**Kick-off: nautical sextant**

Our chandlery and sail-training customers want a working sextant in the style of older instruments. They use it for teaching and for coastal fixes and sun sights. We plan 600 a year. The works cost should stay under €400, tooling included; this matters more than matching a professional navigator's precision.

**Use**
- Measure from 0 to 110 degrees, and at least 3 degrees past zero for the index check.
- Read to 0.1 degree or finer, with a fine setting. The arm must stay where it is left when unlocked.
- Magnify at least 2.5 times, with an upright image.
- Allow the sun to be viewed on either light path, with an optical density of at least 5 and a clear opening of at least 18 mm in each shade.
- Let the owner bring both mirrors true to 0.1 degree after a knock.

**Handling**
- Mass up to 1.5 kg, held in the right hand. Four fingers need 75 mm of length and 23 mm of depth behind the instrument.
- It must stand unaided on a chart table, scale up.
- With the shades out of use and the arm near mid-scale, it must fit a locker space of 280 x 210 x 105 mm.

**Loads**
- 100 N on the grip, sideways or toward the instrument.
- 50 N on a mirror mount, or on whatever the instrument stands on, from the side.
- 50 N on the eyepiece from below, as the instrument is held, and 35 N from any other side.
- 50 N pushing the arm against either end of its swing.
- 20 N on a shade at the end of its travel.

**Environment**
Open deck, salt air and occasional spray, wiped dry after use. No immersion.

Nothing we already make has to fit it. Processes and suppliers are open. Please show what drives the cost, and be frank about what the instrument will not do.

## Design

## What 0.1 degree means at the arc

The reflected ray turns twice as far as the arm, so 110 degrees of reading need 55 degrees of swing, and 0.1 degree of reading is only 0.05 degree at the arm. The limb's size therefore governs reading, mass and locker space together.

I set its outer edge at 142 mm from the pivot. The drive adds 22 mm outside and the hub 23 mm on the other side, 187 mm in all. A 165 mm limb would just fill the 210 mm locker and spread the divisions 16% wider, but its frame would cover about 35% more area. I keep the smaller one for mass.

| Choice | Taken | Alternative, and why it loses |
|---|---|---|
| Reading | Vernier, 20 divisions over 19 degrees: 0.05 degree | Micrometer drum: finer, but needs a toothed limb and a worm, which the €400 aim doesn't support |
| Frame | Sand casting | Milling from plate: a 203 x 165 x 6 mm bronze blank weighs 1.8 kg, mostly chips |
| Metal | Brass and bronze | Aluminium: lighter, but wrong in looks, and the mass limit doesn't demand it |
| Telescope | Galilean, 125 and -40 mm lenses, 85 mm apart | Two convex lenses: at 2.5 times the same objective needs 175 mm, and the image is inverted |

## Folding the light into the locker

The horizon glass stands 72 mm from the pivot. The ray meets it 15.5 degrees off its normal and leaves along the telescope, 25 mm above the frame. In focus the instrument is about 235 mm wide. The telescope magnifies 125/40 = 3.1 times.

The index mirror is 31 mm wide. At 110 degrees the ray strikes it 70.5 degrees off its normal, so it shows 31 x cos 70.5 = 10 mm. That dims high readings.

Each glass rests on three screws, held by spring clips, so the owner can tilt it. Fixed mounts would be cheaper but couldn't be trued after a knock.

## An arm to stay, then creep

The arm is 3 mm sheet on a 5.96 mm journal in a 6 mm bush. Full play across the bush shifts the reading by up to 2 x 0.04/134 rad = 0.03 degree, inside the target.

A leaf spring presses on the limb's back with about 5 N. The arm's foot takes the reaction through the clamp block, so friction acts twice: 2 x 0.15 x 5 N x 126 mm = 190 N mm, besides the pivot's drag.

For fine setting, the block grips the limb and the arm moves against it. A plain screw and nut would leave backlash: 0.05 mm of thread play at 150 mm radius is 0.04 degree of reading. So a coil spring holds the block's tongue on the tip of an M5 x 0.8 screw. One turn gives 0.6 degree of reading, and there are eight turns. The spring's rate is about 1.5 N/mm. Fitted 11.5 mm short of its free length, with 3.2 mm of travel each way, it gives roughly 12 to 22 N.

The clamp closes its force within the block. At 0.5 N m its M4 screw gives about 500/(0.2 x 4) = 625 N. The upper jaw then sees 625 x 2.55/(22 x 1.95²/6) = 114 MPa.

## Reading without scraping

The scale lies 0.1 mm below the limb's face, on a 0.1 mm glue line. With the leaf spring holding the arm's foot down on the clamp block, the vernier's underside passes 0.1 mm above it, and its feather edge stands 0.25 mm above it. One vernier step is 0.06 mm at the edge, while the ticks are 0.15 mm wide. The user reads through a magnifier and takes the middle of the pairs that agree.

## Sun on two paths

Three index shades of density 3, 1.5 and 1 add up to 5.5 and can be used singly on weaker light. One horizon shade has density 5. Each leaf swings between two stops on a pin. Keyed spacers keep one leaf from dragging the next.

## Grip and feet

The handle stands 26 mm behind the frame, on the user's right and so for the right hand, on two pillars with 85 mm clear between them. Three feet reach 2 mm beyond the handle, so the instrument stands on them alone. One foot also covers the pivot bearing.

## Making 600 a year

| Pieces | Material | Process and what it asks |
|---|---|---|
| Frame | Phosphor bronze | Sand cast, then machined: 1.5 degree draft, rounded corners, stock on both faces |
| Index arm, magnifier arm, shades, mirror foot, pads under horizon glass and collar | Brass C260 sheet | Laser cut, then drilled or milled where needed: one sheet thickness each |
| Drive housing, clamp block, mirror holders, collar | Brass C360 bar | Milled: round inside corners, parallel faces to grip |
| Feet, pillars, pivot, clamp screw and shoe, tangent nut, spring barrel, posts, pins, telescope tubes | Brass C360 | Turned: thread reliefs, chamfers |
| Pivot bush, tangent screw | Phosphor bronze | Turned |
| Shade spacers | Phosphor bronze sheet | Laser cut |
| Scale, vernier | Nickel silver, 0.8 mm | Laser cut and marked; vernier bent, its edge ground |
| Drag spring, mirror clips | Stainless 301 strip | Cut and formed: bend radius four times the thickness |
| Return spring | Stainless 304 wire | Coiled |
| Handle | Rosewood | Routed, drilled, oiled |
| Friction ring | Felt | Cut from sheet |

Casting and laser cutting need little tooling at this volume, which serves the cost aim. Mirrors, lenses, filter glass, standard screws, studs, nuts, dowels and washers are bought.

I expect machining to drive the cost: 25 of the 41 kinds of made pieces are turned or milled. They must be quoted, with the casting and the optics, before the €400 can be judged.

## Order of assembly

1. Fit scale, bush, dowels, studs, feet and pillars to the frame.
2. Screw pivot and magnifier post to the arm; mount the arm and close the bearing with its foot.
3. Slide on the clamp; add vernier, housing, drag spring, tangent screw, return spring and barrel.
4. Mount both mirrors, the collar and the shades.
5. Fit telescope, magnifier and handle, then true the mirrors.

## Check against the brief

| Target | Verdict |
|---|---|
| 0 to 110 degrees, 3 past zero | Met: the arm swings from -26 to 125, the scale starts at -5 |
| Read to 0.1 degree | Met: 0.05 |
| Fine setting | Met: 0.1 degree is a sixth of a turn |
| Arm stays when unlocked | Not shown: with the telescope level, the arm's weight turns it with up to about 210 N mm, and with the arm itself level about 300, against the leaf's 190; the pivot's drag must be measured, or the leaf made stiffer |
| 2.5 times, upright | Met: 3.1 |
| Density 5 on each path | Nominally 5.5 and 5, to be tested, also with the draw tube pushed in to its stop |
| 18 mm shade opening | Met: 20.4 mm, and 22.4 mm on the horizon shade |
| Mirrors true to 0.1 degree | To be tested |
| 1.5 kg | Met: 1.3 kg |
| Finger room 75 x 23 mm | Met: 85 x 26 mm |
| Stands unaided | Met: three feet, handle 2 mm clear; the centre of mass strays about 20 mm from the middle, where their triangle reaches 42 mm |
| Locker 280 x 210 x 105 mm | Met: 253 x 187 x 95 mm, eyepiece fully out |
| Loads | To be tested, index mirror first: 50 N x 34 mm on its 36 x 5 mm solder seat gives 11 MPa. Still to be worked out: grip, horizon mirror, arm stops, shades, feet (50 N x 44 mm on an M4 stud) and collar (50 N x 93 mm on dowels 10 mm apart) |
| Salt air | To be tested; the telescope is not sealed, and needs sealant on its threads if spray gets in |
| €400 | Not costed; vernier, cast frame and laser-cut sheet serve it |

Weak spots, all still open:
- **Sun viewing.** All shades of a path must be at their stops; a warning on the frame, not in the model yet, has to say so. A skirt on the eye cap meets the sleeve 3 mm past focus. Without it the draw tube could go 13 mm past, and rays beside the horizon shade could burn an eye. The widest ray crosses the 12 mm diaphragm at one edge and the 4 mm eye hole at the other. With the skirt at the sleeve the lenses are 82 mm apart, and at the shade this ray lies 6 x (1 + 126/82 - 126/125) + 2 x 126/82 = 12.2 mm off the axis. The leaf reaches 13.2 mm toward the upper corner of the horizon glass's window, where rays would first get past. A 15 mm diaphragm would give 14.0 mm even in focus; the smaller one costs a fifth of the field of view. Users more than about 1.7 dioptres short-sighted have to keep their glasses on. The instrument is not a certified solar viewer: the filters' infrared and ultraviolet blocking must be proven, and the buyer asked whether that is enough.
- **Horizon shade.** Above about 105 degrees the magnifier blocks its swing, so it must be set first, until its hinge is moved out of the way.
- **Parked magnifier.** I expect it to meet the horizon mirror's mount above about 122 degrees, so it must be swung out there; stopping the arm at 120 degrees would prevent this.
- **Index error.** The horizon glass's lower screws are 10 mm apart. One turn of either tilts the glass 2.9 degrees, so 0.1 degree of reading is 6 degrees of turn. If owners can't set that, the screws need a finer thread.
- **Collar.** Its M4 hole ends 0.5 mm short of the telescope thread; a flat bottom would leave 1.5 mm.

design.py (build123d, millimetres) builds the pieces and their assembly, and ends with product, the parts list, where each made piece names the folder of its shop programs. Its other words: bodies: what moves as one, the first standing still; joins: how the copies of a body hold; joints: a tree, each at 0 in the pose drawn; after: joints that move first; holds_by: the pair that keeps a setting, or hand, or load; stops: copies that meet at the end of a range; followers: pushed along until they touch; springs: their two ends; order: each copy with the way it comes from, and how far; show: about six seconds of the product at work; comes_out: pulls right out; yearly: how many are made in a year; spec: the ratings, loads, sizes and flows of such a product. Part 1 of 2:

FILE: design.py
"""Brass vernier sextant. The pivot is the z axis; heights count from the frame's face, angles of the arc from -y toward +x."""

from math import asin, cos, degrees, radians, sin, tan

from build123d import *


# Frame
HEIGHT, FRAME_T, DRAFT = 50, 6, 1.5  # the face's height over the floor
LIMB_IN, LIMB_OUT, LIMB_HALF = 122.5, 142, 45.5
LIMB_Z, LIMB_STEP = -1.5, 121  # the limb and the lugs lie a step below the spokes
LUG_STEPS, LUG_OUT, LUG_R = {-1: (34, 94), 1: (34, 112)}, 46, 6  # along the left and the right spoke; how far beside it; corners
HUB_R, RING_IN, RING_OUT, HUB_WINDOW = 23, 25.5, 31.5, 18.5
BRACE_IN, BRACE_OUT = 95.5, 101
SPOKE_ANGLE, SPOKE_IN, SPOKE_OUT = 30.5, 8, 13.5  # a spoke's edges lie so far beside a radius
RIB_ANGLE, RIB_IN, RIB_OUT = 11, 2, 6.5  # the inner spokes
CORNER_R, BLEND_R = 1.5, 2.5
GROOVE_IN, GROOVE_OUT = 129.5, 137
LEGS = [(-69.5, -94.5), (69.5, -94.5)]
STUD_L, STUD_DEPTH = 12, 9.5  # the thin frame is tapped right through, so the studs of legs and pillars end flush with its face
PILLARS, PILLAR_LUG = [(0, -14), (0, -107)], 7.5  # four fingers pass between them
LEG_L, LEG_D, LEG_TIP, PILLAR_D, PILLAR_L = HEIGHT - FRAME_T, 9, 6, 8, 26
HANDLE_W, HANDLE_T, HANDLE_ENDS, HANDLE_EDGE = 34, 16, (-5.5, -118), 5
HANDLE_CORNER, HANDLE_BORE, HANDLE_SINK = 10, 9, 4  # counterbores for the screws

# Light path: the telescope looks along SIGHT, the ray from the index mirror arrives along BEAM (both from +x)
SIGHT, BEAM, BEAM_L, SIGHT_Z = 9, 40, 72, 25
HORIZON_TURN = (SIGHT + BEAM) / 2
MIRROR_SET = 2.5  # index mirror to arm
ARM_ZERO = HORIZON_TURN + MIRROR_SET  # here the mirrors are parallel
FIRST, LAST = -5, 125  # readings
ARM_LEFT, ARM_RIGHT, ARM_POSE = ARM_ZERO - LAST / 2, 40, -3.8

# Scale and vernier: twenty divisions span nineteen degrees of reading, and read to 3 minutes
NICKEL_T, TICK_W, TICK_DEPTH = 0.8, 0.15, 0.3
SCALE_IN, SCALE_OUT, TICK_OUT, TICK_L = 130, 136.5, 135.5, (3, 4, 4.8)
SCALE_NIBS = (-40, 40)  # they bear on the groove's inner wall and centre the scale on the pivot
VERNIER_STEPS, VERNIER_SPAN, VERNIER_W, VERNIER_SLOPE, VERNIER_BEND = 20, 19, 25, 36, 1
FEATHER, SKIM = 0.15, 0.05  # height of the vernier's feather edge, and of its underside over the limb's face
SCALE_SUNK, BOND = 0.1, 0.1  # the scale lies so far below the limb's face, clear of the vernier, on a bond line so thick
SCALE_Z = LIMB_Z - SCALE_SUNK - NICKEL_T
GROOVE_Z = SCALE_Z - BOND

# Index arm and pivot
ARM_Z, ARM_T, ARM_W, DISC_R = 0.5, 3, 17, 22
ARM_TOP = ARM_Z + ARM_T
VERNIER_SOLE = LIMB_Z + SKIM - ARM_TOP  # the lapped underside of its edge
FOOT_W, FOOT_FLARE, FOOT_START, FOOT_END = 40, 104, 119, 157
WINDOW_W, WINDOW_START = 26, 123.5
JOURNAL, PLAY, FLANGE_D, FLANGE_T, FLANGE_SCREW_R, FLANGE_SINK = 6, 0.04, 20, 2.2, 6.7, 4.7  # the sinks take ISO 10642 M2 heads
BUSH_D, BUSH_PRESS, BUSH_PITCH, BUSH_END, SHIM_T = 14, 0.05, 1, -14, 1
BUSH_TOP = ARM_Z - FLANGE_T
BUSH_SEAT, BUSH_RECESS, BUSH_MOUTH = BUSH_TOP - 1, FLANGE_D + 0.4, JOURNAL + 0.8
SPIGOT = JOURNAL - PLAY / 2  # centres the pivot in the arm
CAP_OUT, CAP_THREAD, CAP_DEPTH = 18, 10, 14  # of the pivot leg
M2_DEPTH, M3_DEPTH, MOUNT_DEPTH = 3.4, 6.5, 6.6  # blind threads
WAVE_T, WAVE_GAP, WASHER_T = 0.5, 0.7, 0.8  # DIN 137 wave washers press in any gap from 0.5 to 0.9, and are drawn flat
PIVOT_END = BUSH_END - WAVE_GAP - SHIM_T

# Fine drive; y counts outward from the pivot
BOX_W, BOX_START, BOX_END, BOX_TOP, BOX_BOTTOM = 41, 142.5, 164, 6.5, -10
SLOT_H, SLOT_END, POCKET_Z, POCKET_R, FLOOR_START = 4.3, 157.5, -8.5, 2, 147.2
BOX_SCREWS = [(-16.5, -153.5), (16.5, -153.5)]
DRIVE_Y, DRIVE_Z, DRIVE_D, DRIVE_PITCH, DRIVE_TURNS = 151.5, -4.5, 5, 0.8, 8
FINE_TRAVEL, DRIVE_TIP = DRIVE_PITCH * DRIVE_TURNS / 2, DRIVE_D - 1.4 * DRIVE_PITCH
FINE_ANGLE = degrees(FINE_TRAVEL / (DRIVE_Y - DRIVE_TIP / 2))
KNOB_D, KNOB_L, SHANK_L = 10, 11, 37.5
SOCKET_D, BOSS_D, NUT_OUT, NUT_IN, BARREL_OUT, BARREL_IN = 7, 7.8, 7.5, 7, 18, 9
SPRING_D, SPRING_WIRE, SPRING_BORE, SPRING_SEAT, BARREL_END_T = 4.2, 0.7, 4.5, 2, 2.5
BLOCK_W, BLOCK_PLAY, BLOCK_TOP, BLOCK_BOTTOM = 14, 0.15, ARM_Z - SKIM, -15.5
BLOCK_FACE = LIMB_OUT + 0.05  # the mouth follows the limb's edge, so the clamped block can't swivel
BLOCK_NOSE, BLOCK_WEB, BLOCK_END = 135, FLOOR_START - 0.7, SLOT_END - 0.1
BLOCK_RIB = (2, 0.6)  # only this rib meets the housing's wall, so the arm can turn about the clamped block
JAW_W, JAW_START, CLAMP_Y, CLAMP_L, JAW_Z = 22, 138.5, 139.5, 8.5, -7.5
POCKET_SIDE, GAP_SIDE = BLOCK_W / 2 + (BLOCK_END - BLOCK_RIB[1]) * sin(radians(FINE_ANGLE)), JAW_W / 2 + FINE_TRAVEL + 0.3
CLAMP_KNOB, CLAMP_NECK, CLAMP_TOP = 12, 5, 9
SHOE_D, SHOE_T, SHOE_STEM, SHOE_L = 4.6, 1.2, 3.2, 3.2
SPRING_FREE, SPRING_COILS = 42.5, 32  # 12 to 22 N
SPRING_L = BOX_W / 2 + BARREL_OUT - BARREL_END_T - (BLOCK_W / 2 - SPRING_SEAT)
DRAG_W, DRAG_T, DRAG_R, DRAG_FREE = 4.5, 0.4, 1.6, 6  # bent so many degrees further, the leaf presses on the limb's back with 5 N
DRAG_X, DRAG_SCREWS, DRAG_ENDS, DRAG_BENDS = -17, (160, 145), (163, 124), (142, 127.5)

# Magnifier
POST_Y, POST_D, POST_L, LOUPE_REACH, LOUPE_T = 99, 9, 35, 37, 3
POST_SINK = 6.8  # for an ISO 10642 M3 head
LOUPE_R, LOUPE_W, LOUPE_D, LOUPE_SEAT = 12.5, 11, 19, 2
LOUPE_SUNK = 0.65  # the lens turns its flat face to the eye, so far behind the rim
PIN_D, LOUPE_HEAD, LOUPE_HEAD_T = 4, 7, 1.2  # the hinge pin's sunk head
PIN_THREADS = 5.5, 5.5, 7  # of the magnifier's, index shades' and horizon shade's pins

# Mirrors: x is the normal toward the light, and the silvered back, seen through the glass, seems to lie at x = 0
HOLDER_BACK, HOLDER_FRONT, GLASS_FRONT, GLASS_T, GLASS_ROOM, GLASS_R = -6, 1, 2, 3, 0.2, 2
RIM, PLATE_T, MIRROR_FOOT_R, HOLDER_FLOOR = 2.3, 2, 19.5, -1.5
INDEX_W, INDEX_Z, INDEX_TOP = 36, ARM_TOP + PLATE_T, 39.5
LIP_X, LIP_Z = -1, ARM_TOP + 0.2  # the index holder's lip squares it on the edge of its foot
FOOT_SCREWS = [(-10, -10), (-10, 10)]
ADJUSTERS, ADJUSTER = [(-12.5, 32), (12.5, 32), (0, 11.5)], (4, 12)  # thread and length
HORIZON_ADJUSTERS, HORIZON_ADJUSTER = [(-5, 17), (5, 17), (0, 38.5)], (3, 5)  # they end flush with the holder's back
INDEX_CLIPS, HORIZON_CLIPS = (12.5, 11), (6, 20)  # beside the middle on top; height on the sides
CLIP_X, CLIP_W, CLIP_T, CLIP_R, CLIP_TAIL, CLIP_LEG, CLIP_LEAN = -3.5, 4, 0.2, 0.8, 2.3, 6, 10
CLIP_FREE = 10  # degrees that a clip is bent further than it sits: 1 mm and 2 N at its tip
PAD_T = 6  # horizon base and telescope foot
PAD_TOP = LIMB_Z + PAD_T
HORIZON_W, HORIZON_TOP, HORIZON_SILL = 24, 43, 14.3
HORIZON_WINDOW = (16, 24.5, 35.8)  # width, bottom and top, behind the clear half of the glass
BASE_BACK, BASE_FRONT, BASE_SIDES = -13, 2, (-16, 12)
HORIZON_SCREWS, BASE_SCREW = [(-2.5, -7), (-2.5, 7)], (-9.5, 0)

# Shades: each hinge is (post's place, the way its pin points, the leaves' stops in the beam and out of it)
INDEX_HINGE = (-34.5, -7.5), 236, (50, 205)
HORIZON_HINGE = (-74, -73), 29, (38, 150)  # folded out, the leaf lies clear of the view and under the magnifier's path
INDEX_POSES, HORIZON_POSE = (88, 94, 137), 78
SHADE_POST_D, SHADE_POST_L, SHADE_STUD, SHADE_FLAT, HINGE_Z, SHADE_HEAD = 9, 12, 10, 3, 6.5, (9, 3)
EAR_R, TENON_W, TENON_L, TENON_TOP, EAR_GROOVE = 5, 6, 1.5, 0.2, 6.1  # a post's tenon stands in a groove of its ear
PILOT_L, PIN_IN = 3, 2  # a pin's shank enters the post with room to spare, so that its head sets the friction
STOP_D, STOP_HOLE, STOP_R, STOP_L = 2.5, 2.6, 5.5, (16, 10)  # ISO 8734 dowels
LEAF_HUB, LEAF_CORE, SPACER_T = 6, 4, 0.8
SQUARE, SQUARE_REACH, SQUARE_T, SQUARE_GLASS = 26.5, 23.5, 2, 22
ROUND, ROUND_REACH, ROUND_T, ROUND_GLASS = 28, 31.5, 3, 24
TINT_T, TINT_LEDGE = 1.2, 0.8
INDEX_STACK, HORIZON_STACK = 3 * (SQUARE_T + SPACER_T), ROUND_T + SPACER_T

# Telescope: z runs from the objective's rim toward the eye
SCOPE_START = 91.5  # from the horizon glass
FINE, RELIEF = 0.5, 1.5  # pitch of the fine threads and width of thread reliefs
CELL_D, CELL_L, CELL_SEAMS, SEAM, CELL_BORE = 27, 19, (6, 15), 0.5, 24
COLLAR_D, COLLAR_L, COLLAR_EDGE, NECK_W = 32, 8, 1.5, 15
DOWELS, DOWEL_D, DOWEL_L = (-5, 5), 2.5, 16  # ISO 8734, each side of the collar's screw
DOWEL_PRESS, DOWEL_SLIP, DOWEL_CLEAR, DOWEL_DEPTH = 2.48, 2.52, 2.7, 6  # reamed in the frame and the collar, drilled in the foot
DOWEL_SLOT = 3  # one dowel places the collar; the other, in a slot so long, only aims it
TUBE_D, TUBE_BORE, TUBE_START, TUBE_END = 22, 19, 12, 71
SLEEVE_D, SLEEVE_L, SLEEVE_THREAD, SLEEVE_IN = 24, 4, 20, 8
DRAW_D, DRAW_BORE, DRAW_START, DRAW_END, DRAW_FLANGE = 17, 14, 55, 106.5, 3
CAP_D, CAP_START, CAP_END = 21.5, 101.5, 111
FOCUS_STOP = CAP_START - 10  # the end of the eye cap's skirt, which meets the sleeve 3 mm past focus
APERTURE, DIAPHRAGM_T, EYE_HOLE = 12, 1, 4  # as far in as the skirt lets the draw tube go, no ray through both openings passes beside the shades
OBJECTIVE, EYE_LENS, LENS_ROOM = (20, 2), (15, 3), 0.3  # diameter and rim; each is cemented on its seat, clear of the tube's end
CELL_ROOT, LENS_SEAT, HOOD = TUBE_START - 0.5, TUBE_START - LENS_ROOM - OBJECTIVE[1] - 0.1, 7.5
TUBE_ROOT, EYE_SEAT = TUBE_END - SLEEVE_IN - RELIEF, DRAW_END + LENS_ROOM + EYE_LENS[1]
FELT_D, FELT_T, FELT_SQUEEZE, FELT_Z = 21, 2, 0.3, TUBE_END + 1
PAD_OUT, PAD_ALONG = 41, (45, 62.5)  # the telescope's foot, beside and along the spoke

PITCH = {2: 0.4, 3: 0.5, 4: 0.7, 5: 0.8}  # ISO metric coarse
CLEAR = {2: 2.2, 3: 3.2, 4: 4.5}  # M3 takes the close hole, which keeps the mirrors within reach of their adjusters
UP, DOWN = (Align.CENTER, Align.CENTER, Align.MIN), (Align.CENTER, Align.CENTER, Align.MAX)


def beside(angle, across, along):
    """A point so far along a radius of the arc, and so far to its right."""
    a = radians(angle)
    return across * cos(a) + along * sin(a), across * sin(a) - along * cos(a)


def xy(place, point=(0, 0)):
    return tuple((place * Pos(*point)).position)[:2]


HORIZON = Rot(0, 0, BEAM) * Pos(-BEAM_L, 0) * Rot(0, 0, HORIZON_TURN - BEAM)
SCOPE = HORIZON * Rot(0, 0, SIGHT - HORIZON_TURN) * Pos(SCOPE_START, 0, SIGHT_Z) * Rot(0, 90, 0)
MIRROR = Rot(0, 0, 180 - MIRROR_SET)  # on the arm
COLLAR_SCREW, *DOWEL_HOLES = [xy(SCOPE, (0, y, CELL_L + COLLAR_L / 2)) for y in (0, *DOWELS)]
FLANGE_SCREWS = [xy(MIRROR, (0, side * FLANGE_SCREW_R)) for side in (-1, 1)]  # under the index holder
ARM_TAPPED = {3: BOX_SCREWS + [xy(MIRROR, p) for p in FOOT_SCREWS], 2: FLANGE_SCREWS}
POSTS = [Pos(*place) * Rot(0, 0, turn) for place, turn, _ in (INDEX_HINGE, HORIZON_HINGE)]
FRAME_TAPPED = {4: LEGS + PILLARS, 3: [xy(HORIZON, BASE_SCREW)]}
FRAME_CLEAR = {4: [*map(xy, POSTS), COLLAR_SCREW], 3: [xy(HORIZON, p) for p in HORIZON_SCREWS]}


def outline(*corners):
    """A face through the corners (x, y) or (x, y, fillet radius)."""
    face = Face(Wire.make_polygon([c[:2] for c in corners]))
    for x, y, r in (c for c in corners if len(c) == 3):
        face = face.fillet_2d(r, [face.vertices().sort_by_distance((x, y, 0))[0]])
    return face if face.normal_at().Z > 0 else -face


def section(*corners):
    """The half section of a turned piece, from corners (diameter, z) or (diameter, z, fillet radius)."""
    return Plane.XZ * outline(*[(c[0] / 2, *c[1:]) for c in corners])


def sector(inner, outer, start, end):
    with BuildSketch() as band:
        with BuildLine():
            arcs = [CenterArc((0, 0), r, start - 90, end - start) for r in (inner, outer)]
            for t in (0, 1):
                Line(arcs[0] @ t, arcs[1] @ t)
        make_face()
    return band.sketch


def bent_strip(line, t, r):
    """The side view of a strip bent along the corners of its middle line, with inside radius r."""
    with BuildSketch() as side:
        with BuildLine():
            FilletPolyline(*line, radius=r + t / 2)
        trace(line_width=t)
    return side.sketch


def stud(d, shoulder, tip, pitch=None):
    """Corners of a male thread, from its relief at the shoulder to its chamfered tip."""
    p, way = pitch or PITCH[d], 1 if tip > shoulder else -1
    root, start = d - 1.4 * p, shoulder + way * max(2 * p, RELIEF)
    return [(root, shoulder), (root, start), (d, start), (d, tip - way * 0.7 * p), (root, tip)]


def socket(d, mouth, root):
    """Corners of a fine female thread, from its mouth to the far end of its relief."""
    end = root + (RELIEF if mouth > root else -RELIEF)
    return [(d, mouth), (d, end), (d + 0.2, end), (d + 0.2, root)]


def blind_thread(d, depth):
    """A tapped hole down from z = 0, with the tap drill's run-on and point."""
    core, floor = d - PITCH[d], -depth - 2 * PITCH[d]
    return Solid.revolve(section((0, 0), (d, 0), (d, -depth), (core, -depth), (core, floor), (0, floor - 0.3 * core)), 360, Axis.Z)


def blind_hole(d, depth):
    return Solid.revolve(section((0, 0), (d, 0), (d, -depth), (0, -depth - 0.3 * d)), 360, Axis.Z)


def turned(*corners):
    with BuildPart() as piece:
        revolve(section(*corners), Axis.Z)
    return piece.part


# ---------------------------------------------------------------- frame, legs and handle
def frame_casting(back, face, limb_edge):
    """The casting between two heights, drafted toward its face."""
    with BuildSketch() as plan:
        add(sector(LIMB_IN, limb_edge, -LIMB_HALF, LIMB_HALF))
        add(sector(BRACE_IN, BRACE_OUT, -36, 36))
        add(sector(RING_IN, RING_OUT, -50, 50))
        Circle(HUB_R)
        for side in (-1, 1):
            spoke = [(SPOKE_IN, 0), (SPOKE_IN, 126), (20, 126), (20, 119), (SPOKE_OUT, 113), (SPOKE_OUT, 27), (17, 22), (20, 11)]
            rib = [(RIB_IN, 28), (RIB_IN, 126), (RIB_OUT, 126), (RIB_OUT, 28)]
            add(outline(*[beside(side * SPOKE_ANGLE, side * u, t) for u, t in spoke]))
            add(outline(*[beside(side * RIB_ANGLE, side * u, t) for u, t in rib]))
        add(sector(HUB_WINDOW, RING_IN, -46, 46), mode=Mode.SUBTRACT)
        with Locations(PILLARS[1]):
            Circle(PILLAR_LUG)
        telescope_lug = [(10, 27), (16, 27), (17.5, 38), (PAD_OUT, PAD_ALONG[0], 2), (PAD_OUT, PAD_ALONG[1], 2), (19.5, PAD_ALONG[1] + 1), (10, 69)]
        gusset = [(10, 62), (SPOKE_OUT, 78), (16.5, 100), (16.5, 118), (10, 118)]
        for corners in (telescope_lug, gusset):
            add(outline(*[(*beside(SPOKE_ANGLE, *c[:2]), *c[2:]) for c in corners]))
        add(outline((-30, -24), (-40, -35, 12), (-59, -35.5, 3), (-72.5, -41.5, 3), (-62, -68, 3), (-55, -76)))  # horizon lug
        for post, root in ((INDEX_HINGE[0], (-25, -20)), (HORIZON_HINGE[0], (-63, -85.5))):  # ears of the shade posts
            add(SlotCenterPoint((Vector(post) + Vector(root)) / 2, post, 6.5, mode=Mode.PRIVATE))
            with Locations(post):
                Circle(EAR_R)
    whole = plan.sketch.face()
    with BuildPart() as casting:
        extrude(Pos(0, 0, back) * rounded(whole.outer_wire(), BLEND_R, 1), face - back, taper=DRAFT)
        for window in whole.inner_wires():
            extrude(Pos(0, 0, face) * -rounded(window, 1, CORNER_R), face - back, taper=DRAFT, mode=Mode.SUBTRACT)
    return casting.part


def rounded(wire, inside, outside):
    """The face within the wire, with its inside and outside corners rounded."""
    face = Face(wire.offset_2d(inside).offset_2d(-inside - outside).offset_2d(outside))
    return face if face.normal_at().Z > 0 else -face


def lug_step(side):
    """The lower ground beside an outer spoke."""
    corners = zip((SPOKE_OUT, LUG_OUT, LUG_OUT, SPOKE_OUT), sorted(2 * LUG_STEPS[side]))
    return outline(*[(*beside(side * SPOKE_ANGLE, side * u, t), LUG_R) for u, t in corners])


def make_frame():
    with BuildPart() as frame:
        add(frame_casting(-FRAME_T, 0, LIMB_OUT + 1))
        Cylinder(LIMB_OUT, 4 * FRAME_T, mode=Mode.INTERSECT)
        for inner, outer, floor in ((LIMB_STEP, LIMB_OUT + 1, LIMB_Z), (GROOVE_IN, GROOVE_OUT, GROOVE_Z)):
            extrude(sector(inner, outer, -50, 50), floor, dir=(0, 0, 1), mode=Mode.SUBTRACT)
        for side in LUG_STEPS:
            extrude(lug_step(side), LIMB_Z, dir=(0, 0, 1), mode=Mode.SUBTRACT)
        with Locations(POSTS):
            Box(3 * EAR_R, EAR_GROOVE, TENON_L, align=DOWN, mode=Mode.SUBTRACT)
        CounterBoreHole(BUSH_D / 2, BUSH_RECESS / 2, -BUSH_SEAT)
        with Locations(DOWEL_HOLES):
            Hole(DOWEL_PRESS / 2)
        for d in (3, 4):
            with Locations(FRAME_TAPPED[d]):
                Hole(d / 2)
            with Locations(FRAME_CLEAR[d]):
                Hole(CLEAR[d] / 2)
    return frame.part


def scale_ticks():
    """Angle and length of each tick; the vernier's zero lies half its span to the right of the arm's middle."""
    readings = range(FIRST, LAST + VERNIER_SPAN + 2)
    return [(ARM_ZERO + VERNIER_SPAN / 4 - n / 2, TICK_L[(n % 5 == 0) + (n % 10 == 0)]) for n in readings]


def make_scale():
    with BuildPart() as strip:
        with BuildSketch():
            add(sector(SCALE_IN, SCALE_OUT, -LIMB_HALF, LIMB_HALF))
            add([sector(GROOVE_IN, SCALE_IN, a - 0.5, a + 0.5) for a in SCALE_NIBS])
        extrude(amount=NICKEL_T)
        with BuildSketch(Plane.XY.offset(NICKEL_T)):
            add([Rot(0, 0, a) * Pos(0, length / 2 - TICK_OUT) * Face.make_rect(TICK_W, length) for a, length in scale_ticks()])
        extrude(amount=-TICK_DEPTH, mode=Mode.SUBTRACT)
    return strip.part


def make_leg():
    with BuildPart() as leg:
        revolve(section((0, 0), (0, -LEG_L), (LEG_TIP, -LEG_L, 2), (LEG_D, -14), (LEG_D, 0)), Axis.Z)
        add(blind_thread(4, STUD_DEPTH), mode=Mode.SUBTRACT)
    return leg.part

def make_pivot_leg():  # screws onto the bush and covers the bearing
    core = BUSH_D - BUSH_PITCH
    room = [(BUSH_D, 0), (BUSH_D, -CAP_THREAD), (core, -CAP_THREAD), (core, -CAP_DEPTH), (0, -CAP_DEPTH - 0.3 * core)]
    return turned((0, -LEG_L), (LEG_TIP, -LEG_L, 2), (LEG_D, -26), (CAP_OUT, -19), (CAP_OUT, 0), *room)


def make_pillar():
    with BuildPart() as pillar:
        Cylinder(PILLAR_D / 2, PILLAR_L, align=DOWN)
        for end in (Pos(0, 0, 0), Pos(0, 0, -PILLAR_L) * Rot(180, 0, 0)):
            add(end * blind_thread(4, STUD_DEPTH), mode=Mode.SUBTRACT)
    return pillar.part

def make_handle():
    with BuildPart() as handle:
        with BuildSketch():
            w, (top, bottom) = HANDLE_W / 2, HANDLE_ENDS
            add(outline((-w, bottom, HANDLE_CORNER), (w, bottom, HANDLE_CORNER), (w, top, w - 1), (-w, top, w - 1)))
        extrude(amount=HANDLE_T)
        fillet(handle.edges().filter_by(Plane.XY), HANDLE_EDGE)
        with Locations(PILLARS), Locations(Rot(180, 0, 0)):
            CounterBoreHole(CLEAR[4] / 2, HANDLE_BORE / 2, HANDLE_SINK)
    return handle.part


# ---------------------------------------------------------------- index arm, pivot and magnifier
def make_index_arm():
    with BuildPart() as arm:
        with BuildSketch(Plane.XY.offset(ARM_Z)) as plan:
            half = [(ARM_W / 2, 0), (ARM_W / 2, -FOOT_FLARE, 4), (13, -113.5, 15), (FOOT_W / 2, -FOOT_START, 1), (FOOT_W / 2, -FOOT_END, 1)]
            add(outline(*half, *[(-c[0], *c[1:]) for c in half[::-1]]))
            Circle(DISC_R)
            fillet(plan.vertices().filter_by_position(Axis.Y, -DISC_R, -1), 6)
            with Locations((0, -(WINDOW_START + BOX_START) / 2)):
                RectangleRounded(WINDOW_W, BOX_START - WINDOW_START, 0.5, mode=Mode.SUBTRACT)
        extrude(amount=ARM_T)
        Hole(JOURNAL / 2)
        for d, places in ARM_TAPPED.items():
            with Locations(places):
                Hole(d / 2)
        with Locations(Pos(0, -POST_Y, ARM_Z) * Rot(180, 0, 0)):
            CounterSinkHole(CLEAR[3] / 2, POST_SINK / 2, counter_sink_angle=90)
    return arm.part


def make_pivot():  # its flange is screwed under the arm and runs on the bush
    d = JOURNAL - PLAY
    flange = [(SPIGOT, ARM_Z), (FLANGE_D, ARM_Z), (FLANGE_D, BUSH_TOP), (d, BUSH_TOP)]
    with BuildPart() as pivot:
        revolve(section((0, ARM_TOP), (SPIGOT, ARM_TOP), *flange, (d, PIVOT_END + 0.2), (d - 0.4, PIVOT_END), (0, PIVOT_END)), Axis.Z)
        add(Pos(0, 0, PIVOT_END) * Rot(180, 0, 0) * blind_thread(3, M3_DEPTH), mode=Mode.SUBTRACT)
        with Locations([Pos(*p, BUSH_TOP) * Rot(180, 0, 0) for p in FLANGE_SCREWS]):
            CounterSinkHole(CLEAR[2] / 2, FLANGE_SINK / 2, counter_sink_angle=90)
    return pivot.part


def make_pivot_bush():  # pressed into the hub
    d, end = BUSH_D + BUSH_PRESS, 0.5 - FRAME_T
    mouth = [(JOURNAL, BUSH_TOP - (BUSH_MOUTH - JOURNAL) / 2), (BUSH_MOUTH, BUSH_TOP)]
    seat = [(FLANGE_D, BUSH_TOP), (FLANGE_D, BUSH_SEAT), (d, BUSH_SEAT), (d, end + 0.5), (BUSH_D, end)]
    return turned(*mouth, *seat, *stud(BUSH_D, end, BUSH_END, BUSH_PITCH), (JOURNAL, BUSH_END))


def vernier_leg():
    """The length of the sloping leg, whose face ends just over the scale, and how far its edge lies from the pivot."""
    a, r = radians(VERNIER_SLOPE), VERNIER_BEND + NICKEL_T
    length = (r * cos(a) - VERNIER_BEND - VERNIER_SOLE - FEATHER) / sin(a)
    return length, BOX_START - r * sin(a) - length * cos(a)


def vernier_ticks():
    """Each tick's place along the edge, and its length."""
    step = radians(VERNIER_SPAN / 2 / VERNIER_STEPS)
    return [(vernier_leg()[1] * tan(step * (k - VERNIER_STEPS / 2)), TICK_L[(k % 2 == 0) + (k % 10 == 0)]) for k in range(VERNIER_STEPS + 1)]


def vernier_flange():
    """It lies under the housing, behind the bend at y = 0."""
    w, back = VERNIER_W / 2, BOX_START - FOOT_END
    with BuildSketch() as flange:
        add(outline((w, 0), (w, -1.5, 0.5), (FOOT_W / 2, -1.5), (FOOT_W / 2, back), (-FOOT_W / 2, back), (-FOOT_W / 2, -1.5), (-w, -1.5, 0.5), (-w, 0)))
        with Locations([(x, y + BOX_START) for x, y in BOX_SCREWS]):
            Circle(CLEAR[3] / 2, mode=Mode.SUBTRACT)
    return flange.sketch


def make_vernier():
    slope, leg = Plane(Pos(0, 0, -VERNIER_BEND) * Rot(-VERNIER_SLOPE, 0, 0) * Pos(0, 0, VERNIER_BEND)), vernier_leg()[0]
    with BuildPart() as vernier:
        extrude(vernier_flange(), NICKEL_T)
        revolve(vernier.faces().sort_by(Axis.Y)[-1], Axis((0, 0, -VERNIER_BEND), (-1, 0, 0)), VERNIER_SLOPE)
        with BuildSketch(slope):
            Rectangle(VERNIER_W, leg, align=(Align.CENTER, Align.MIN))
        extrude(amount=NICKEL_T)
        split(bisect_by=Plane.XY.offset(VERNIER_SOLE), keep=Keep.TOP)  # feather edge
        with BuildSketch(slope.offset(NICKEL_T)):
            for x, length in vernier_ticks():
                with Locations((x, leg)):
                    Rectangle(TICK_W, 2 * length)
        extrude(amount=-TICK_DEPTH, mode=Mode.SUBTRACT)
    return vernier.part


def make_magnifier_post():
    with BuildPart() as post:
        revolve(section((0, 0), (POST_D, 0), (POST_D, 3), (POST_D - 1, 6), (POST_D - 2, POST_L / 2), (POST_D - 2, POST_L), (0, POST_L)), Axis.Z)
        for end in (Rot(180, 0, 0), Pos(0, 0, POST_L)):
            add(end * blind_thread(3, M3_DEPTH), mode=Mode.SUBTRACT)
    return post.part


def make_magnifier_arm():
    with BuildPart() as arm:
        with BuildSketch():
            half = [(LOUPE_W / 2, -4.5, 1.5), (LOUPE_W / 2, 23.5, 0.5), (8.5, 23.5, 0.5), (13.7, LOUPE_REACH - 1.5, 0.5), (10, LOUPE_REACH + 6)]
            add(outline(*half, *[(-c[0], *c[1:]) for c in half[::-1]]))
            with Locations((0, LOUPE_REACH)):
                Circle(LOUPE_R)
            with Locations((0, 15)):
                SlotOverall(17, 6, rotation=90, mode=Mode.SUBTRACT)
        extrude(amount=LOUPE_T)
        with Locations((0, LOUPE_REACH, LOUPE_T)):
            CounterBoreHole(LOUPE_D / 2 - 0.8, LOUPE_D / 2 + 0.05, LOUPE_SEAT)
        with Locations((0, 0, LOUPE_T)):
            CounterBoreHole(PIN_D / 2, LOUPE_HEAD / 2 + 0.1, LOUPE_HEAD_T)
    return arm.part


def hinge_pin(grip, head_d, head_t, thread):
    """A shouldered M3 screw with its shoulder at z = 0; the shank leaves a wave washer its working gap."""
    d, neck = PIN_D - PLAY, grip + WAVE_GAP
    return turned((0, neck + head_t), (head_d, neck + head_t, head_t / 3), (head_d, neck), (d, neck), (d, 0), *stud(3, 0, -thread), (0, -thread))


def make_magnifier_pin():
    with BuildPart() as pin:
        add(hinge_pin(LOUPE_T - LOUPE_HEAD_T, LOUPE_HEAD, LOUPE_HEAD_T, PIN_THREADS[0]))
        with Locations((0, 0, LOUPE_T + WAVE_GAP)):
            Box(2 * LOUPE_HEAD, 1, LOUPE_HEAD_T / 2, align=DOWN, mode=Mode.SUBTRACT)  # screwdriver slot
    return pin.part


# ---------------------------------------------------------------- clamp and tangent screw
def across_housing(y):
    """A plane square to the arm at that radius, facing outward."""
    return Plane.XZ.offset(y)


def make_housing():
    w, pocket, ceiling = BOX_W / 2, POCKET_SIDE, ARM_TOP + NICKEL_T
    with BuildPart() as box:
        extrude(across_housing(BOX_START) * outline((-w, BOX_BOTTOM, 2.5), (w, BOX_BOTTOM, 2.5), (w, BOX_TOP, 0.5), (-w, BOX_TOP, 0.5)), BOX_END - BOX_START)
        with BuildSketch(across_housing(BOX_START)):  # slot for the arm and pocket for the clamp block
            with Locations((0, ceiling - SLOT_H / 2)):
                Rectangle(2 * BOX_W, SLOT_H)
            add(outline((-pocket, POCKET_Z, POCKET_R), (pocket, POCKET_Z, POCKET_R), (pocket, ARM_TOP), (-pocket, ARM_TOP)))
        extrude(amount=SLOT_END - BOX_START, mode=Mode.SUBTRACT)
        with BuildSketch(across_housing(BOX_START)):  # gap for the block's jaws
            Rectangle(2 * GAP_SIDE, -BOX_BOTTOM, align=(Align.CENTER, Align.MAX))
        extrude(amount=FLOOR_START - BOX_START, mode=Mode.SUBTRACT)
        with Locations(Pos(0, -DRIVE_Y, DRIVE_Z) * Rot(0, 90, 0)):
            Hole(SOCKET_D / 2)  # reamed on the left, M7 x 0.5 on the right
        with Locations([(x, y, BOX_TOP) for x, y in BOX_SCREWS]):
            Cylinder(CLEAR[3] / 2, BOX_TOP - ARM_TOP, align=DOWN, mode=Mode.SUBTRACT)
        for y in DRAG_SCREWS:
            add(Pos(DRAG_X, -y, BOX_BOTTOM) * Rot(180, 0, 0) * blind_thread(2, M2_DEPTH), mode=Mode.SUBTRACT)
    return box.part


def make_clamp_block():  # hooks round the limb's edge; its tongue slides in the housing
    w, top, tongue, web, nose = BLOCK_W / 2, BLOCK_TOP, POCKET_Z + BLOCK_PLAY, BLOCK_WEB, BLOCK_NOSE
    side = [(JAW_START, top), (web, top), (web, BLOCK_BOTTOM), (nose, BLOCK_BOTTOM), (nose, JAW_Z), (JAW_START, JAW_Z)]
    with BuildPart() as block:
        extrude(Plane.YZ * outline(*[(-y, z) for y, z in side]), JAW_W / 2, both=True)
        with Locations((0, 0, JAW_Z)):
            Cylinder(BLOCK_FACE, LIMB_Z - JAW_Z, align=UP, mode=Mode.SUBTRACT)
        extrude(across_housing(web) * outline((-w, tongue, POCKET_R + 0.5), (w, tongue, POCKET_R + 0.5), (w, top), (-w, top)), BLOCK_END - web)
        with BuildSketch(across_housing(BLOCK_END)), Locations([(s * (w + BLOCK_RIB[0] / 2), 0) for s in (-1, 1)]):
            Rectangle(BLOCK_W, -2 * BLOCK_BOTTOM)
        extrude(amount=-BLOCK_RIB[1], mode=Mode.SUBTRACT)
        with Locations((0, -CLAMP_Y, JAW_Z)):
            Cylinder(4 / 2, JAW_Z - BLOCK_BOTTOM, align=DOWN, mode=Mode.SUBTRACT)
        with Locations(Pos(BLOCK_W / 2, -DRIVE_Y, DRIVE_Z) * Rot(0, 90, 0)):
            Cylinder(SPRING_BORE / 2, SPRING_SEAT, align=DOWN, mode=Mode.SUBTRACT)
    return block.part


def drag_line():
    """The drag spring's middle line: outward from the pivot, and up from the housing's underside."""
    low, high = -DRAG_T / 2, -FRAME_T - BOX_BOTTOM - DRAG_T / 2
    return [(DRAG_ENDS[0], low), (DRAG_BENDS[0], low), (DRAG_BENDS[1], high), (DRAG_ENDS[1], high)]


def make_drag_spring():  # keeps the arm's foot down on the limb, and the unclamped arm where it is left
    with BuildPart() as spring:
        extrude(Plane.XZ * bent_strip(drag_line(), DRAG_T, DRAG_R), DRAG_W / 2, both=True)
        with Locations([(x, 0) for x in DRAG_SCREWS]):
            Hole(CLEAR[2] / 2)
    return spring.part


def make_clamp_shoe():
    return turned((0, 0), (SHOE_D, 0), (SHOE_D, -SHOE_T), (SHOE_STEM, -SHOE_T), (SHOE_STEM, -SHOE_L), (0, -SHOE_L))


def make_clamp_screw():  # knurled
    return turned((0, CLAMP_TOP), (CLAMP_KNOB, CLAMP_TOP, 0.5), (CLAMP_KNOB, CLAMP_NECK), (7, CLAMP_NECK), (7, 0), *stud(4, 0, -CLAMP_L), (0, -CLAMP_L))


def make_tangent_screw():
    """The tip is at z = 0; the knob is knurled."""
    end = SHANK_L + KNOB_L
    shank = [(DRIVE_TIP, 0), (DRIVE_TIP, 2.4), (DRIVE_D, 3), (DRIVE_D, SHANK_L)]
    return turned((0, 0), *shank, (KNOB_D, SHANK_L + 2.5, 2), (KNOB_D, end, 1.5), (0, end))


def make_tangent_nut():
    d = SOCKET_D - PLAY
    return turned((DRIVE_D, NUT_OUT), (BOSS_D, NUT_OUT, 0.5), (BOSS_D, 0), (d, 0), (d, -NUT_IN), (DRIVE_D, -NUT_IN))


def make_spring_barrel():
    floor = BARREL_OUT - BARREL_END_T
    bore = [(SPRING_BORE, -BARREL_IN), (SPRING_BORE, floor), (0, floor)]
    return turned((0, BARREL_OUT), (BOSS_D, BARREL_OUT, 0.8), (BOSS_D, 0), *stud(SOCKET_D, 0, -BARREL_IN, FINE), *bore)


def make_spring():
    return ring(SPRING_D - 2 * SPRING_WIRE, SPRING_D, SPRING_L)


# ---------------------------------------------------------------- mirrors
def clip_places(width, top, clips):
    """Two clips on the holder's top and one on each side, z out of the edge."""
    spread, low = clips
    return [Pos(CLIP_X, s * spread, top) for s in (-1, 1)] + [Pos(CLIP_X, s * width / 2, low) * Rot(-90 * s, 0, 0) for s in (-1, 1)]


def pane(width, bottom, top, radius, x):
    return Plane.YZ.offset(x) * outline(*[(y, z, radius) for y, z in ((-width / 2, bottom), (width / 2, bottom), (width / 2, top), (-width / 2, top))])


INDEX_POCKET = (INDEX_W - 2 * RIM, INDEX_Z + RIM, INDEX_TOP - RIM)
HORIZON_POCKET = (HORIZON_W - 2 * RIM, HORIZON_SILL, HORIZON_TOP - RIM)


def glass_holder(width, bottom, top, pocket, adjusters, d, clips):
    """Its glass lies on three adjusting screws, and spring clips keep it on them."""
    with BuildPart() as holder:
        extrude(pane(width, bottom, top, 0.5, HOLDER_BACK), HOLDER_FRONT - HOLDER_BACK)
        extrude(pane(*pocket, GLASS_R, HOLDER_FLOOR), GLASS_T, mode=Mode.SUBTRACT)
        with Locations(Plane.YZ), Locations(adjusters):
            Hole(d / 2)
        for place in clip_places(width, top, clips):
            add(place * blind_thread(2, M2_DEPTH), mode=Mode.SUBTRACT)
    return holder.part


def make_index_holder():
    with BuildPart() as holder:
        add(glass_holder(INDEX_W, LIP_Z, INDEX_TOP, INDEX_POCKET, ADJUSTERS, ADJUSTER[0], INDEX_CLIPS))
        with Locations((LIP_X, 0, INDEX_Z)):
            Box(INDEX_W, 2 * INDEX_W, PLATE_T, align=(Align.MAX, Align.CENTER, Align.MAX), mode=Mode.SUBTRACT)
    return holder.part


def make_mirror_foot():
    with BuildPart() as foot:
        with BuildSketch():
            Circle(MIRROR_FOOT_R)
            split(bisect_by=Plane.YZ.offset(LIP_X), keep=Keep.BOTTOM)
            with Locations(FOOT_SCREWS):
                Circle(CLEAR[3] / 2, mode=Mode.SUBTRACT)
        extrude(amount=PLATE_T)
    return foot.part


def make_horizon_holder():
    """Its top screw takes out side error, and the lower two index error."""
    with BuildPart() as holder:
        add(glass_holder(HORIZON_W, PAD_TOP, HORIZON_TOP, HORIZON_POCKET, HORIZON_ADJUSTERS, HORIZON_ADJUSTER[0], HORIZON_CLIPS))
        extrude(pane(*HORIZON_WINDOW, GLASS_R, HOLDER_BACK), HOLDER_FRONT - HOLDER_BACK, mode=Mode.SUBTRACT)
        for x, y in HORIZON_SCREWS:
            add(Pos(x, y, PAD_TOP) * Rot(180, 0, 0) * blind_thread(3, MOUNT_DEPTH), mode=Mode.SUBTRACT)
    return holder.part


def make_horizon_base():
    """Its slanted edge stops the arm at the highest reading."""
    with BuildPart() as base:
        with BuildSketch():
            add(outline(*[(x, y, 1) for x, y in zip((BASE_BACK, BASE_FRONT, BASE_FRONT, BASE_BACK), sorted(2 * BASE_SIDES))]))
            add(HORIZON.inverse() * Rot(0, 0, ARM_LEFT) * Face.make_rect(ARM_W, 2 * FOOT_FLARE), mode=Mode.SUBTRACT)
            with Locations(HORIZON_SCREWS + [BASE_SCREW]):
                Circle(CLEAR[3] / 2, mode=Mode.SUBTRACT)
        extrude(amount=PAD_T)
    return base.part


def make_glass(width, bottom, top):
    with BuildPart() as glass:
        extrude(pane(width - 2 * GLASS_ROOM, bottom + GLASS_ROOM, top - GLASS_ROOM, GLASS_R, GLASS_FRONT), -GLASS_T)
    return glass.part


def clip_line():
    """A clip's middle line; its leg leans in, so that only the tip bears on the glass."""
    tip = GLASS_FRONT - CLIP_X + CLIP_T / 2
    return [(-CLIP_TAIL, CLIP_T / 2), (tip + CLIP_LEG * tan(radians(CLIP_LEAN)), CLIP_T / 2), (tip, -CLIP_LEG)]


def make_clip():
    with BuildPart() as clip:
        extrude(Plane.XZ * bent_strip(clip_line(), CLIP_T, CLIP_R), CLIP_W / 2, both=True)
        Hole(CLEAR[2] / 2)
    return clip.part


# ---------------------------------------------------------------- shades
def make_shade_post():
    with BuildPart() as post:
        revolve(section((0, SHADE_POST_L), (SHADE_POST_D, SHADE_POST_L, 3), (SHADE_POST_D, -TENON_L), *stud(4, -TENON_L, -SHADE_STUD), (0, -SHADE_STUD)), Axis.Z)
        split(bisect_by=Plane.YZ.offset(SHADE_FLAT), keep=Keep.BOTTOM)
        with Locations([(0, side * TENON_W, TENON_TOP) for side in (-1, 1)]):
            Box(SHADE_POST_D, TENON_W, SHADE_STUD, align=DOWN, mode=Mode.SUBTRACT)
        with Locations(Plane.YZ.offset(SHADE_FLAT)):
            with Locations((0, HINGE_Z)):
                CounterBoreHole(3 / 2, PIN_D / 2, PILOT_L)
            with Locations((0, HINGE_Z - STOP_R)):
                Hole(STOP_HOLE / 2)
    return post.part

def shade(blade, reach, thickness, glass, swing):
    """A leaf on its hub; the ends of the hub's notch meet the stop pin, which stands under the hinge."""
    room = degrees(asin(STOP_D / 2 / STOP_R))
    with BuildPart() as leaf:
        with BuildSketch():
            Circle(LEAF_HUB)
            add(outline((0, -3), (reach, -7), (reach, 7), (0, 3)))
            add(Pos(reach, 0) * blade)
            add(sector(LEAF_CORE, LEAF_HUB + 0.1, -swing[1] - room, -swing[0] + room), mode=Mode.SUBTRACT)
        extrude(amount=thickness)
        Hole(PIN_D / 2)
        with Locations((reach, 0, thickness)):
            CounterBoreHole(glass / 2 - TINT_LEDGE, glass / 2 + 0.05, TINT_T)
    return leaf.part


def make_index_shade():
    """In the beam its square stands upright."""
    return shade(RectangleRounded(SQUARE, SQUARE, 1.5, rotation=-INDEX_HINGE[2][0]), SQUARE_REACH, SQUARE_T, SQUARE_GLASS, INDEX_HINGE[2])


def make_horizon_shade():
    return shade(Circle(ROUND / 2), ROUND_REACH, ROUND_T, ROUND_GLASS, HORIZON_HINGE[2])

def make_shade_spacer():  # keyed on the stop pin, so that a leaf drags neither the next nor the wave washer
    with BuildPart() as spacer:
        with BuildSketch():
            Circle(LEAF_HUB)
            Circle(PIN_D / 2 + 0.05, mode=Mode.SUBTRACT)
            with Locations((0, -STOP_R - 1)):
                SlotCenterToCenter(2, STOP_HOLE, rotation=90, mode=Mode.SUBTRACT)
        extrude(amount=SPACER_T)
    return spacer.part


def make_index_shade_pin():  # knurled
    return hinge_pin(PIN_IN + INDEX_STACK, *SHADE_HEAD, PIN_THREADS[1])


def make_horizon_shade_pin():  # knurled
    return hinge_pin(PIN_IN + HORIZON_STACK, *SHADE_HEAD, PIN_THREADS[2])


# ---------------------------------------------------------------- telescope
def make_telescope_foot():
    """Its inner edge stops the arm beyond zero."""
    with BuildPart() as foot:
        with BuildSketch():
            add(outline(*[(*beside(SPOKE_ANGLE, u, t), 2) for u, t in zip((SPOKE_OUT, PAD_OUT, PAD_OUT, SPOKE_OUT), sorted(2 * PAD_ALONG))]))
            add(Rot(0, 0, ARM_RIGHT) * Face.make_rect(ARM_W, 2 * FOOT_FLARE), mode=Mode.SUBTRACT)
            with Locations(COLLAR_SCREW):
                Circle(CLEAR[4] / 2, mode=Mode.SUBTRACT)
            with Locations(DOWEL_HOLES):
                Circle(DOWEL_CLEAR / 2, mode=Mode.SUBTRACT)
        extrude(amount=PAD_T)
    return foot.part


def collar_face(neck):
    """The ring on a neck of that length."""
    with BuildSketch() as plan:
        Circle(COLLAR_D / 2)
        Rectangle(neck, NECK_W, align=(Align.MIN, Align.CENTER))
        fillet(plan.vertices().filter_by_position(Axis.X, 1, neck - 1), 3.5)
    return plan.face()


def make_collar():
    neck, middle = SIGHT_Z - PAD_TOP, CELL_L + COLLAR_L / 2
    with BuildPart() as collar:
        extrude(Pos(0, 0, CELL_L) * collar_face(neck), COLLAR_L)
        fillet(collar.edges().filter_by(Plane.XY).filter_by_position(Axis.X, -COLLAR_D, neck - 0.1), COLLAR_EDGE)
        Hole(TUBE_D / 2, 2 * middle)  # M22 x 0.5
        add(Pos(neck, 0, middle) * Rot(0, 90, 0) * blind_thread(4, MOUNT_DEPTH), mode=Mode.SUBTRACT)
        add(Pos(neck, DOWELS[0], middle) * Rot(0, 90, 0) * blind_hole(DOWEL_SLIP, DOWEL_DEPTH + 1), mode=Mode.SUBTRACT)
        with BuildSketch(Plane.YZ.offset(neck)), Locations((DOWELS[1], middle)):
            SlotOverall(DOWEL_SLOT, DOWEL_SLIP)
        extrude(amount=-DOWEL_DEPTH, mode=Mode.SUBTRACT)
    return collar.part


def make_objective_cell():
    """Carries the objective, screws onto the barrel and locks the barrel in the collar."""
    seams = [c for z in CELL_SEAMS for c in ((CELL_D, z - SEAM), (CELL_D - SEAM, z - SEAM), (CELL_D - SEAM, z), (CELL_D, z))]
    d = OBJECTIVE[0] + 0.1
    diaphragm = [(TUBE_BORE, HOOD + DIAPHRAGM_T), (APERTURE, HOOD + DIAPHRAGM_T), (APERTURE, HOOD), (CELL_BORE, HOOD)]
    inside = [*socket(TUBE_D, CELL_L, CELL_ROOT), (d, CELL_ROOT), (d, LENS_SEAT), (TUBE_BORE, LENS_SEAT), *diaphragm, (CELL_BORE, 0)]
    return turned((CELL_D, 0, 0.5), *seams, (CELL_D, CELL_L), *inside)


def make_barrel():
    relief = CELL_L + COLLAR_L
    inside = [*socket(SLEEVE_THREAD, TUBE_END, TUBE_ROOT), (TUBE_BORE, TUBE_ROOT), (TUBE_BORE, TUBE_START)]
    return turned((TUBE_D, TUBE_END), *inside, *stud(TUBE_D, relief, TUBE_START, FINE)[::-1], (TUBE_D, relief))


def make_sleeve():
    bore, end = DRAW_D + 0.1, TUBE_END + SLEEVE_L
    groove = [(bore, FELT_Z), (FELT_D, FELT_Z), (FELT_D, FELT_Z + FELT_T), (bore, FELT_Z + FELT_T)]
    return turned((bore, end), (SLEEVE_D, end, 1), (SLEEVE_D, TUBE_END), *stud(SLEEVE_THREAD, TUBE_END, TUBE_END - SLEEVE_IN, FINE), (bore, TUBE_END - SLEEVE_IN), *groove)


def make_felt_ring():
    return ring(DRAW_D - 2 * FELT_SQUEEZE, FELT_D, FELT_T)


def make_draw_tube():
    flange = [(DRAW_D, DRAW_START + DRAW_FLANGE), (TUBE_BORE - 0.3, DRAW_START + DRAW_FLANGE), (TUBE_BORE - 0.3, DRAW_START)]  # pull-out stop
    return turned((DRAW_BORE, DRAW_START), (DRAW_BORE, DRAW_END), *stud(DRAW_D, CAP_START, DRAW_END, FINE)[::-1], (DRAW_D, CAP_START), *flange)


def make_eye_cap():
    d, z = EYE_LENS[0] + 0.1, CAP_START
    bands = [(19.5, FOCUS_STOP), (19.5, z + 2.5), (20.5, z + 3), (20.5, z + 5.5), (CAP_D, z + 6), (CAP_D, CAP_END, 1)]
    inside = [(EYE_HOLE, CAP_END), (EYE_HOLE, EYE_SEAT), (d, EYE_SEAT), (d, DRAW_END), *socket(DRAW_D, z, DRAW_END)[::-1], (DRAW_D + 0.2, z), (DRAW_D + 0.2, FOCUS_STOP)]
    return turned(*bands, *inside)


# ---------------------------------------------------------------- bought parts
def ring(bore, outside, thickness):
    return turned((bore, 0), (outside, 0), (outside, thickness), (bore, thickness))


def disc(d, thickness):
    return turned((0, 0), (d, 0), (d, thickness), (0, thickness))


def lens(d, rim, bulge):
    """Flat at z = 0, curved above."""
    with BuildPart() as glass:
        with BuildSketch(Plane.XZ):
            with BuildLine():
                TangentArc((0, rim + bulge), (d / 2, rim), tangent=(1, 0))
                Polyline((d / 2, rim), (d / 2, 0), (0, 0), (0, rim + bulge))
            make_face()
        revolve(axis=Axis.Z)
    return glass.part


def slotted_screw(d, length):
    head, high, slot, deep = {2: (4, 1.3, 0.5, 0.5), 3: (5.6, 1.8, 0.8, 0.7)}[d]  # ISO 1580
    with BuildPart() as screw:
        add(pan_screw(d, length, head, high))
        with Locations((0, 0, high)):
            Box(2 * head, slot, deep, align=DOWN, mode=Mode.SUBTRACT)
    return screw.part


def pan_screw(d, length, head, high):
    return turned((0, high), (head, high, high / 2), (head, 0), (d, 0), (d, -length), (0, -length))


def sunk_screw(d, length, head):
    return turned((0, 0), (head, 0), (d, (d - head) / 2), (d, -length), (0, -length))


def make_adjuster(d, length):
    with BuildPart() as screw:
        revolve(section((0, 0), (d / 2, 0), (d / 2, d / 5), (d, d / 4), (d, length, d / 8), (0, length)), Axis.Z)
        with BuildSketch(Plane.XY.offset(length)):
            RegularPolygon(d / 4, 6, major_radius=False)
        extrude(amount=-0.6 * d, mode=Mode.SUBTRACT)
    return screw.part


def make_nut():
    with BuildPart() as nut:
        with BuildSketch():
            RegularPolygon(3.5, 6, major_radius=False)
            Circle(4 / 2, mode=Mode.SUBTRACT)
        extrude(amount=3.2)
    return nut.part


# ---------------------------------------------------------------- assembly
FRAME = Pos(0, 0, HEIGHT)
BACK = Pos(0, 0, HEIGHT - FRAME_T)
FLIP = Rot(180, 0, 0)
ARM = FRAME * Rot(0, 0, ARM_POSE)
DRIVE = ARM * Pos(0, -DRIVE_Y, DRIVE_Z) * Rot(0, 90, 0)  # z along the tangent screw, toward the spring
SHOE = ARM * Pos(0, -CLAMP_Y, -FRAME_T)
POST_TOP = ARM * Pos(0, -POST_Y, ARM_TOP + POST_L)
LOUPE = POST_TOP * Pos(0, 0, WAVE_GAP)
TELESCOPE = FRAME * SCOPE
INDEX_POST, HORIZON_POST = [FRAME * place for place in POSTS]
INDEX_PIN, HORIZON_PIN = [post * Pos(SHADE_FLAT, 0, HINGE_Z) * Plane.YZ.location for post in (INDEX_POST, HORIZON_POST)]
INDEX_LEAVES = [INDEX_PIN * Pos(0, 0, k * (SQUARE_T + SPACER_T)) * Rot(0, 0, a) for k, a in enumerate(INDEX_POSES)]
HORIZON_LEAF = HORIZON_PIN * Rot(0, 0, HORIZON_POSE)
CLIPS = ([ARM * MIRROR * p for p in clip_places(INDEX_W, INDEX_TOP, INDEX_CLIPS)]
         + [FRAME * HORIZON * p for p in clip_places(HORIZON_W, HORIZON_TOP, HORIZON_CLIPS)])
DRAG = ARM * Pos(DRAG_X, 0, BOX_BOTTOM) * Rot(0, 0, -90)
SPACERS = [INDEX_PIN * Pos(0, 0, k * (SQUARE_T + SPACER_T) + SQUARE_T) for k in range(3)] + [HORIZON_PIN * Pos(0, 0, ROUND_T)]
HANDLE = BACK * Pos(0, 0, -PILLAR_L - HANDLE_T)

if __name__ == "__main__":
    leg, pillar, post, leaf, spacer, clip = make_leg(), make_pillar(), make_shade_post(), make_index_shade(), make_shade_spacer(), make_clip()
    tint, wave, nut, adjuster = disc(SQUARE_GLASS, TINT_T), ring(4.3, 9, WAVE_T), make_nut(), make_adjuster(*ADJUSTER)
    horizon_adjuster, flange_screw, dowel = make_adjuster(*HORIZON_ADJUSTER), sunk_screw(2, 5, 4.5), disc(DOWEL_D, DOWEL_L)
    clip_screw, foot_screw, mount_screw, handle_screw = slotted_screw(2, 3), slotted_screw(3, 5), pan_screw(3, 16, 5.6, 2.4), pan_screw(4, 20, 8, 3.1)
    rod = turned((0, 0), (4, 0), (4, -STUD_L), (0, -STUD_L))
    tints = [place * Pos(SQUARE_REACH, 0, SQUARE_T - TINT_T) for place in INDEX_LEAVES]
    assembly = Compound(children=[
        FRAME * make_frame(),  # Frame-1
        FRAME * Pos(0, 0, SCALE_Z) * make_scale(),  # Scale-1
        *[FRAME * Pos(*p) * rod for p in LEGS + PILLARS],  # Stud
        *[BACK * Pos(*p) * leg for p in LEGS],  # Leg
        BACK * make_pivot_leg(),  # Pivot leg-1
        *[BACK * Pos(*p) * pillar for p in PILLARS],  # Pillar
        HANDLE * make_handle(),  # Handle-1
        *[HANDLE * Pos(*p, HANDLE_SINK) * FLIP * handle_screw for p in PILLARS],  # Handle screw
        FRAME * make_pivot_bush(),  # Pivot bush-1
        ARM * make_index_arm(),  # Index arm-1
        ARM * make_pivot(),  # Pivot-1
        *[ARM * Pos(*p, BUSH_TOP + 0.1) * FLIP * flange_screw for p in FLANGE_SCREWS],  # Flange screw
        ARM * Pos(0, 0, BUSH_END - WAVE_T) * ring(6.4, 12, WAVE_T),  # Pivot wave washer-1
        ARM * Pos(0, 0, PIVOT_END) * ring(JOURNAL, 12, SHIM_T),  # Pivot shim-1
        ARM * Pos(0, 0, PIVOT_END - WASHER_T) * ring(3.2, 9, WASHER_T),  # Pivot washer-1
        ARM * Pos(0, 0, PIVOT_END - WASHER_T) * FLIP * pan_screw(3, 6, 5.6, 2.4),  # Pivot screw-1
        ARM * Pos(0, -BOX_START, ARM_TOP) * make_vernier(),  # Vernier-1
        ARM * make_housing(),  # Housing-1
        *[ARM * Pos(*p, BOX_TOP) * slotted_screw(3, 6) for p in BOX_SCREWS],  # Housing screw
        DRAG * make_drag_spring(),  # Drag spring-1
        *[DRAG * Pos(x, 0, -DRAG_T) * FLIP * clip_screw for x in DRAG_SCREWS],  # Drag spring screw
        ARM * make_clamp_block(),  # Clamp block-1
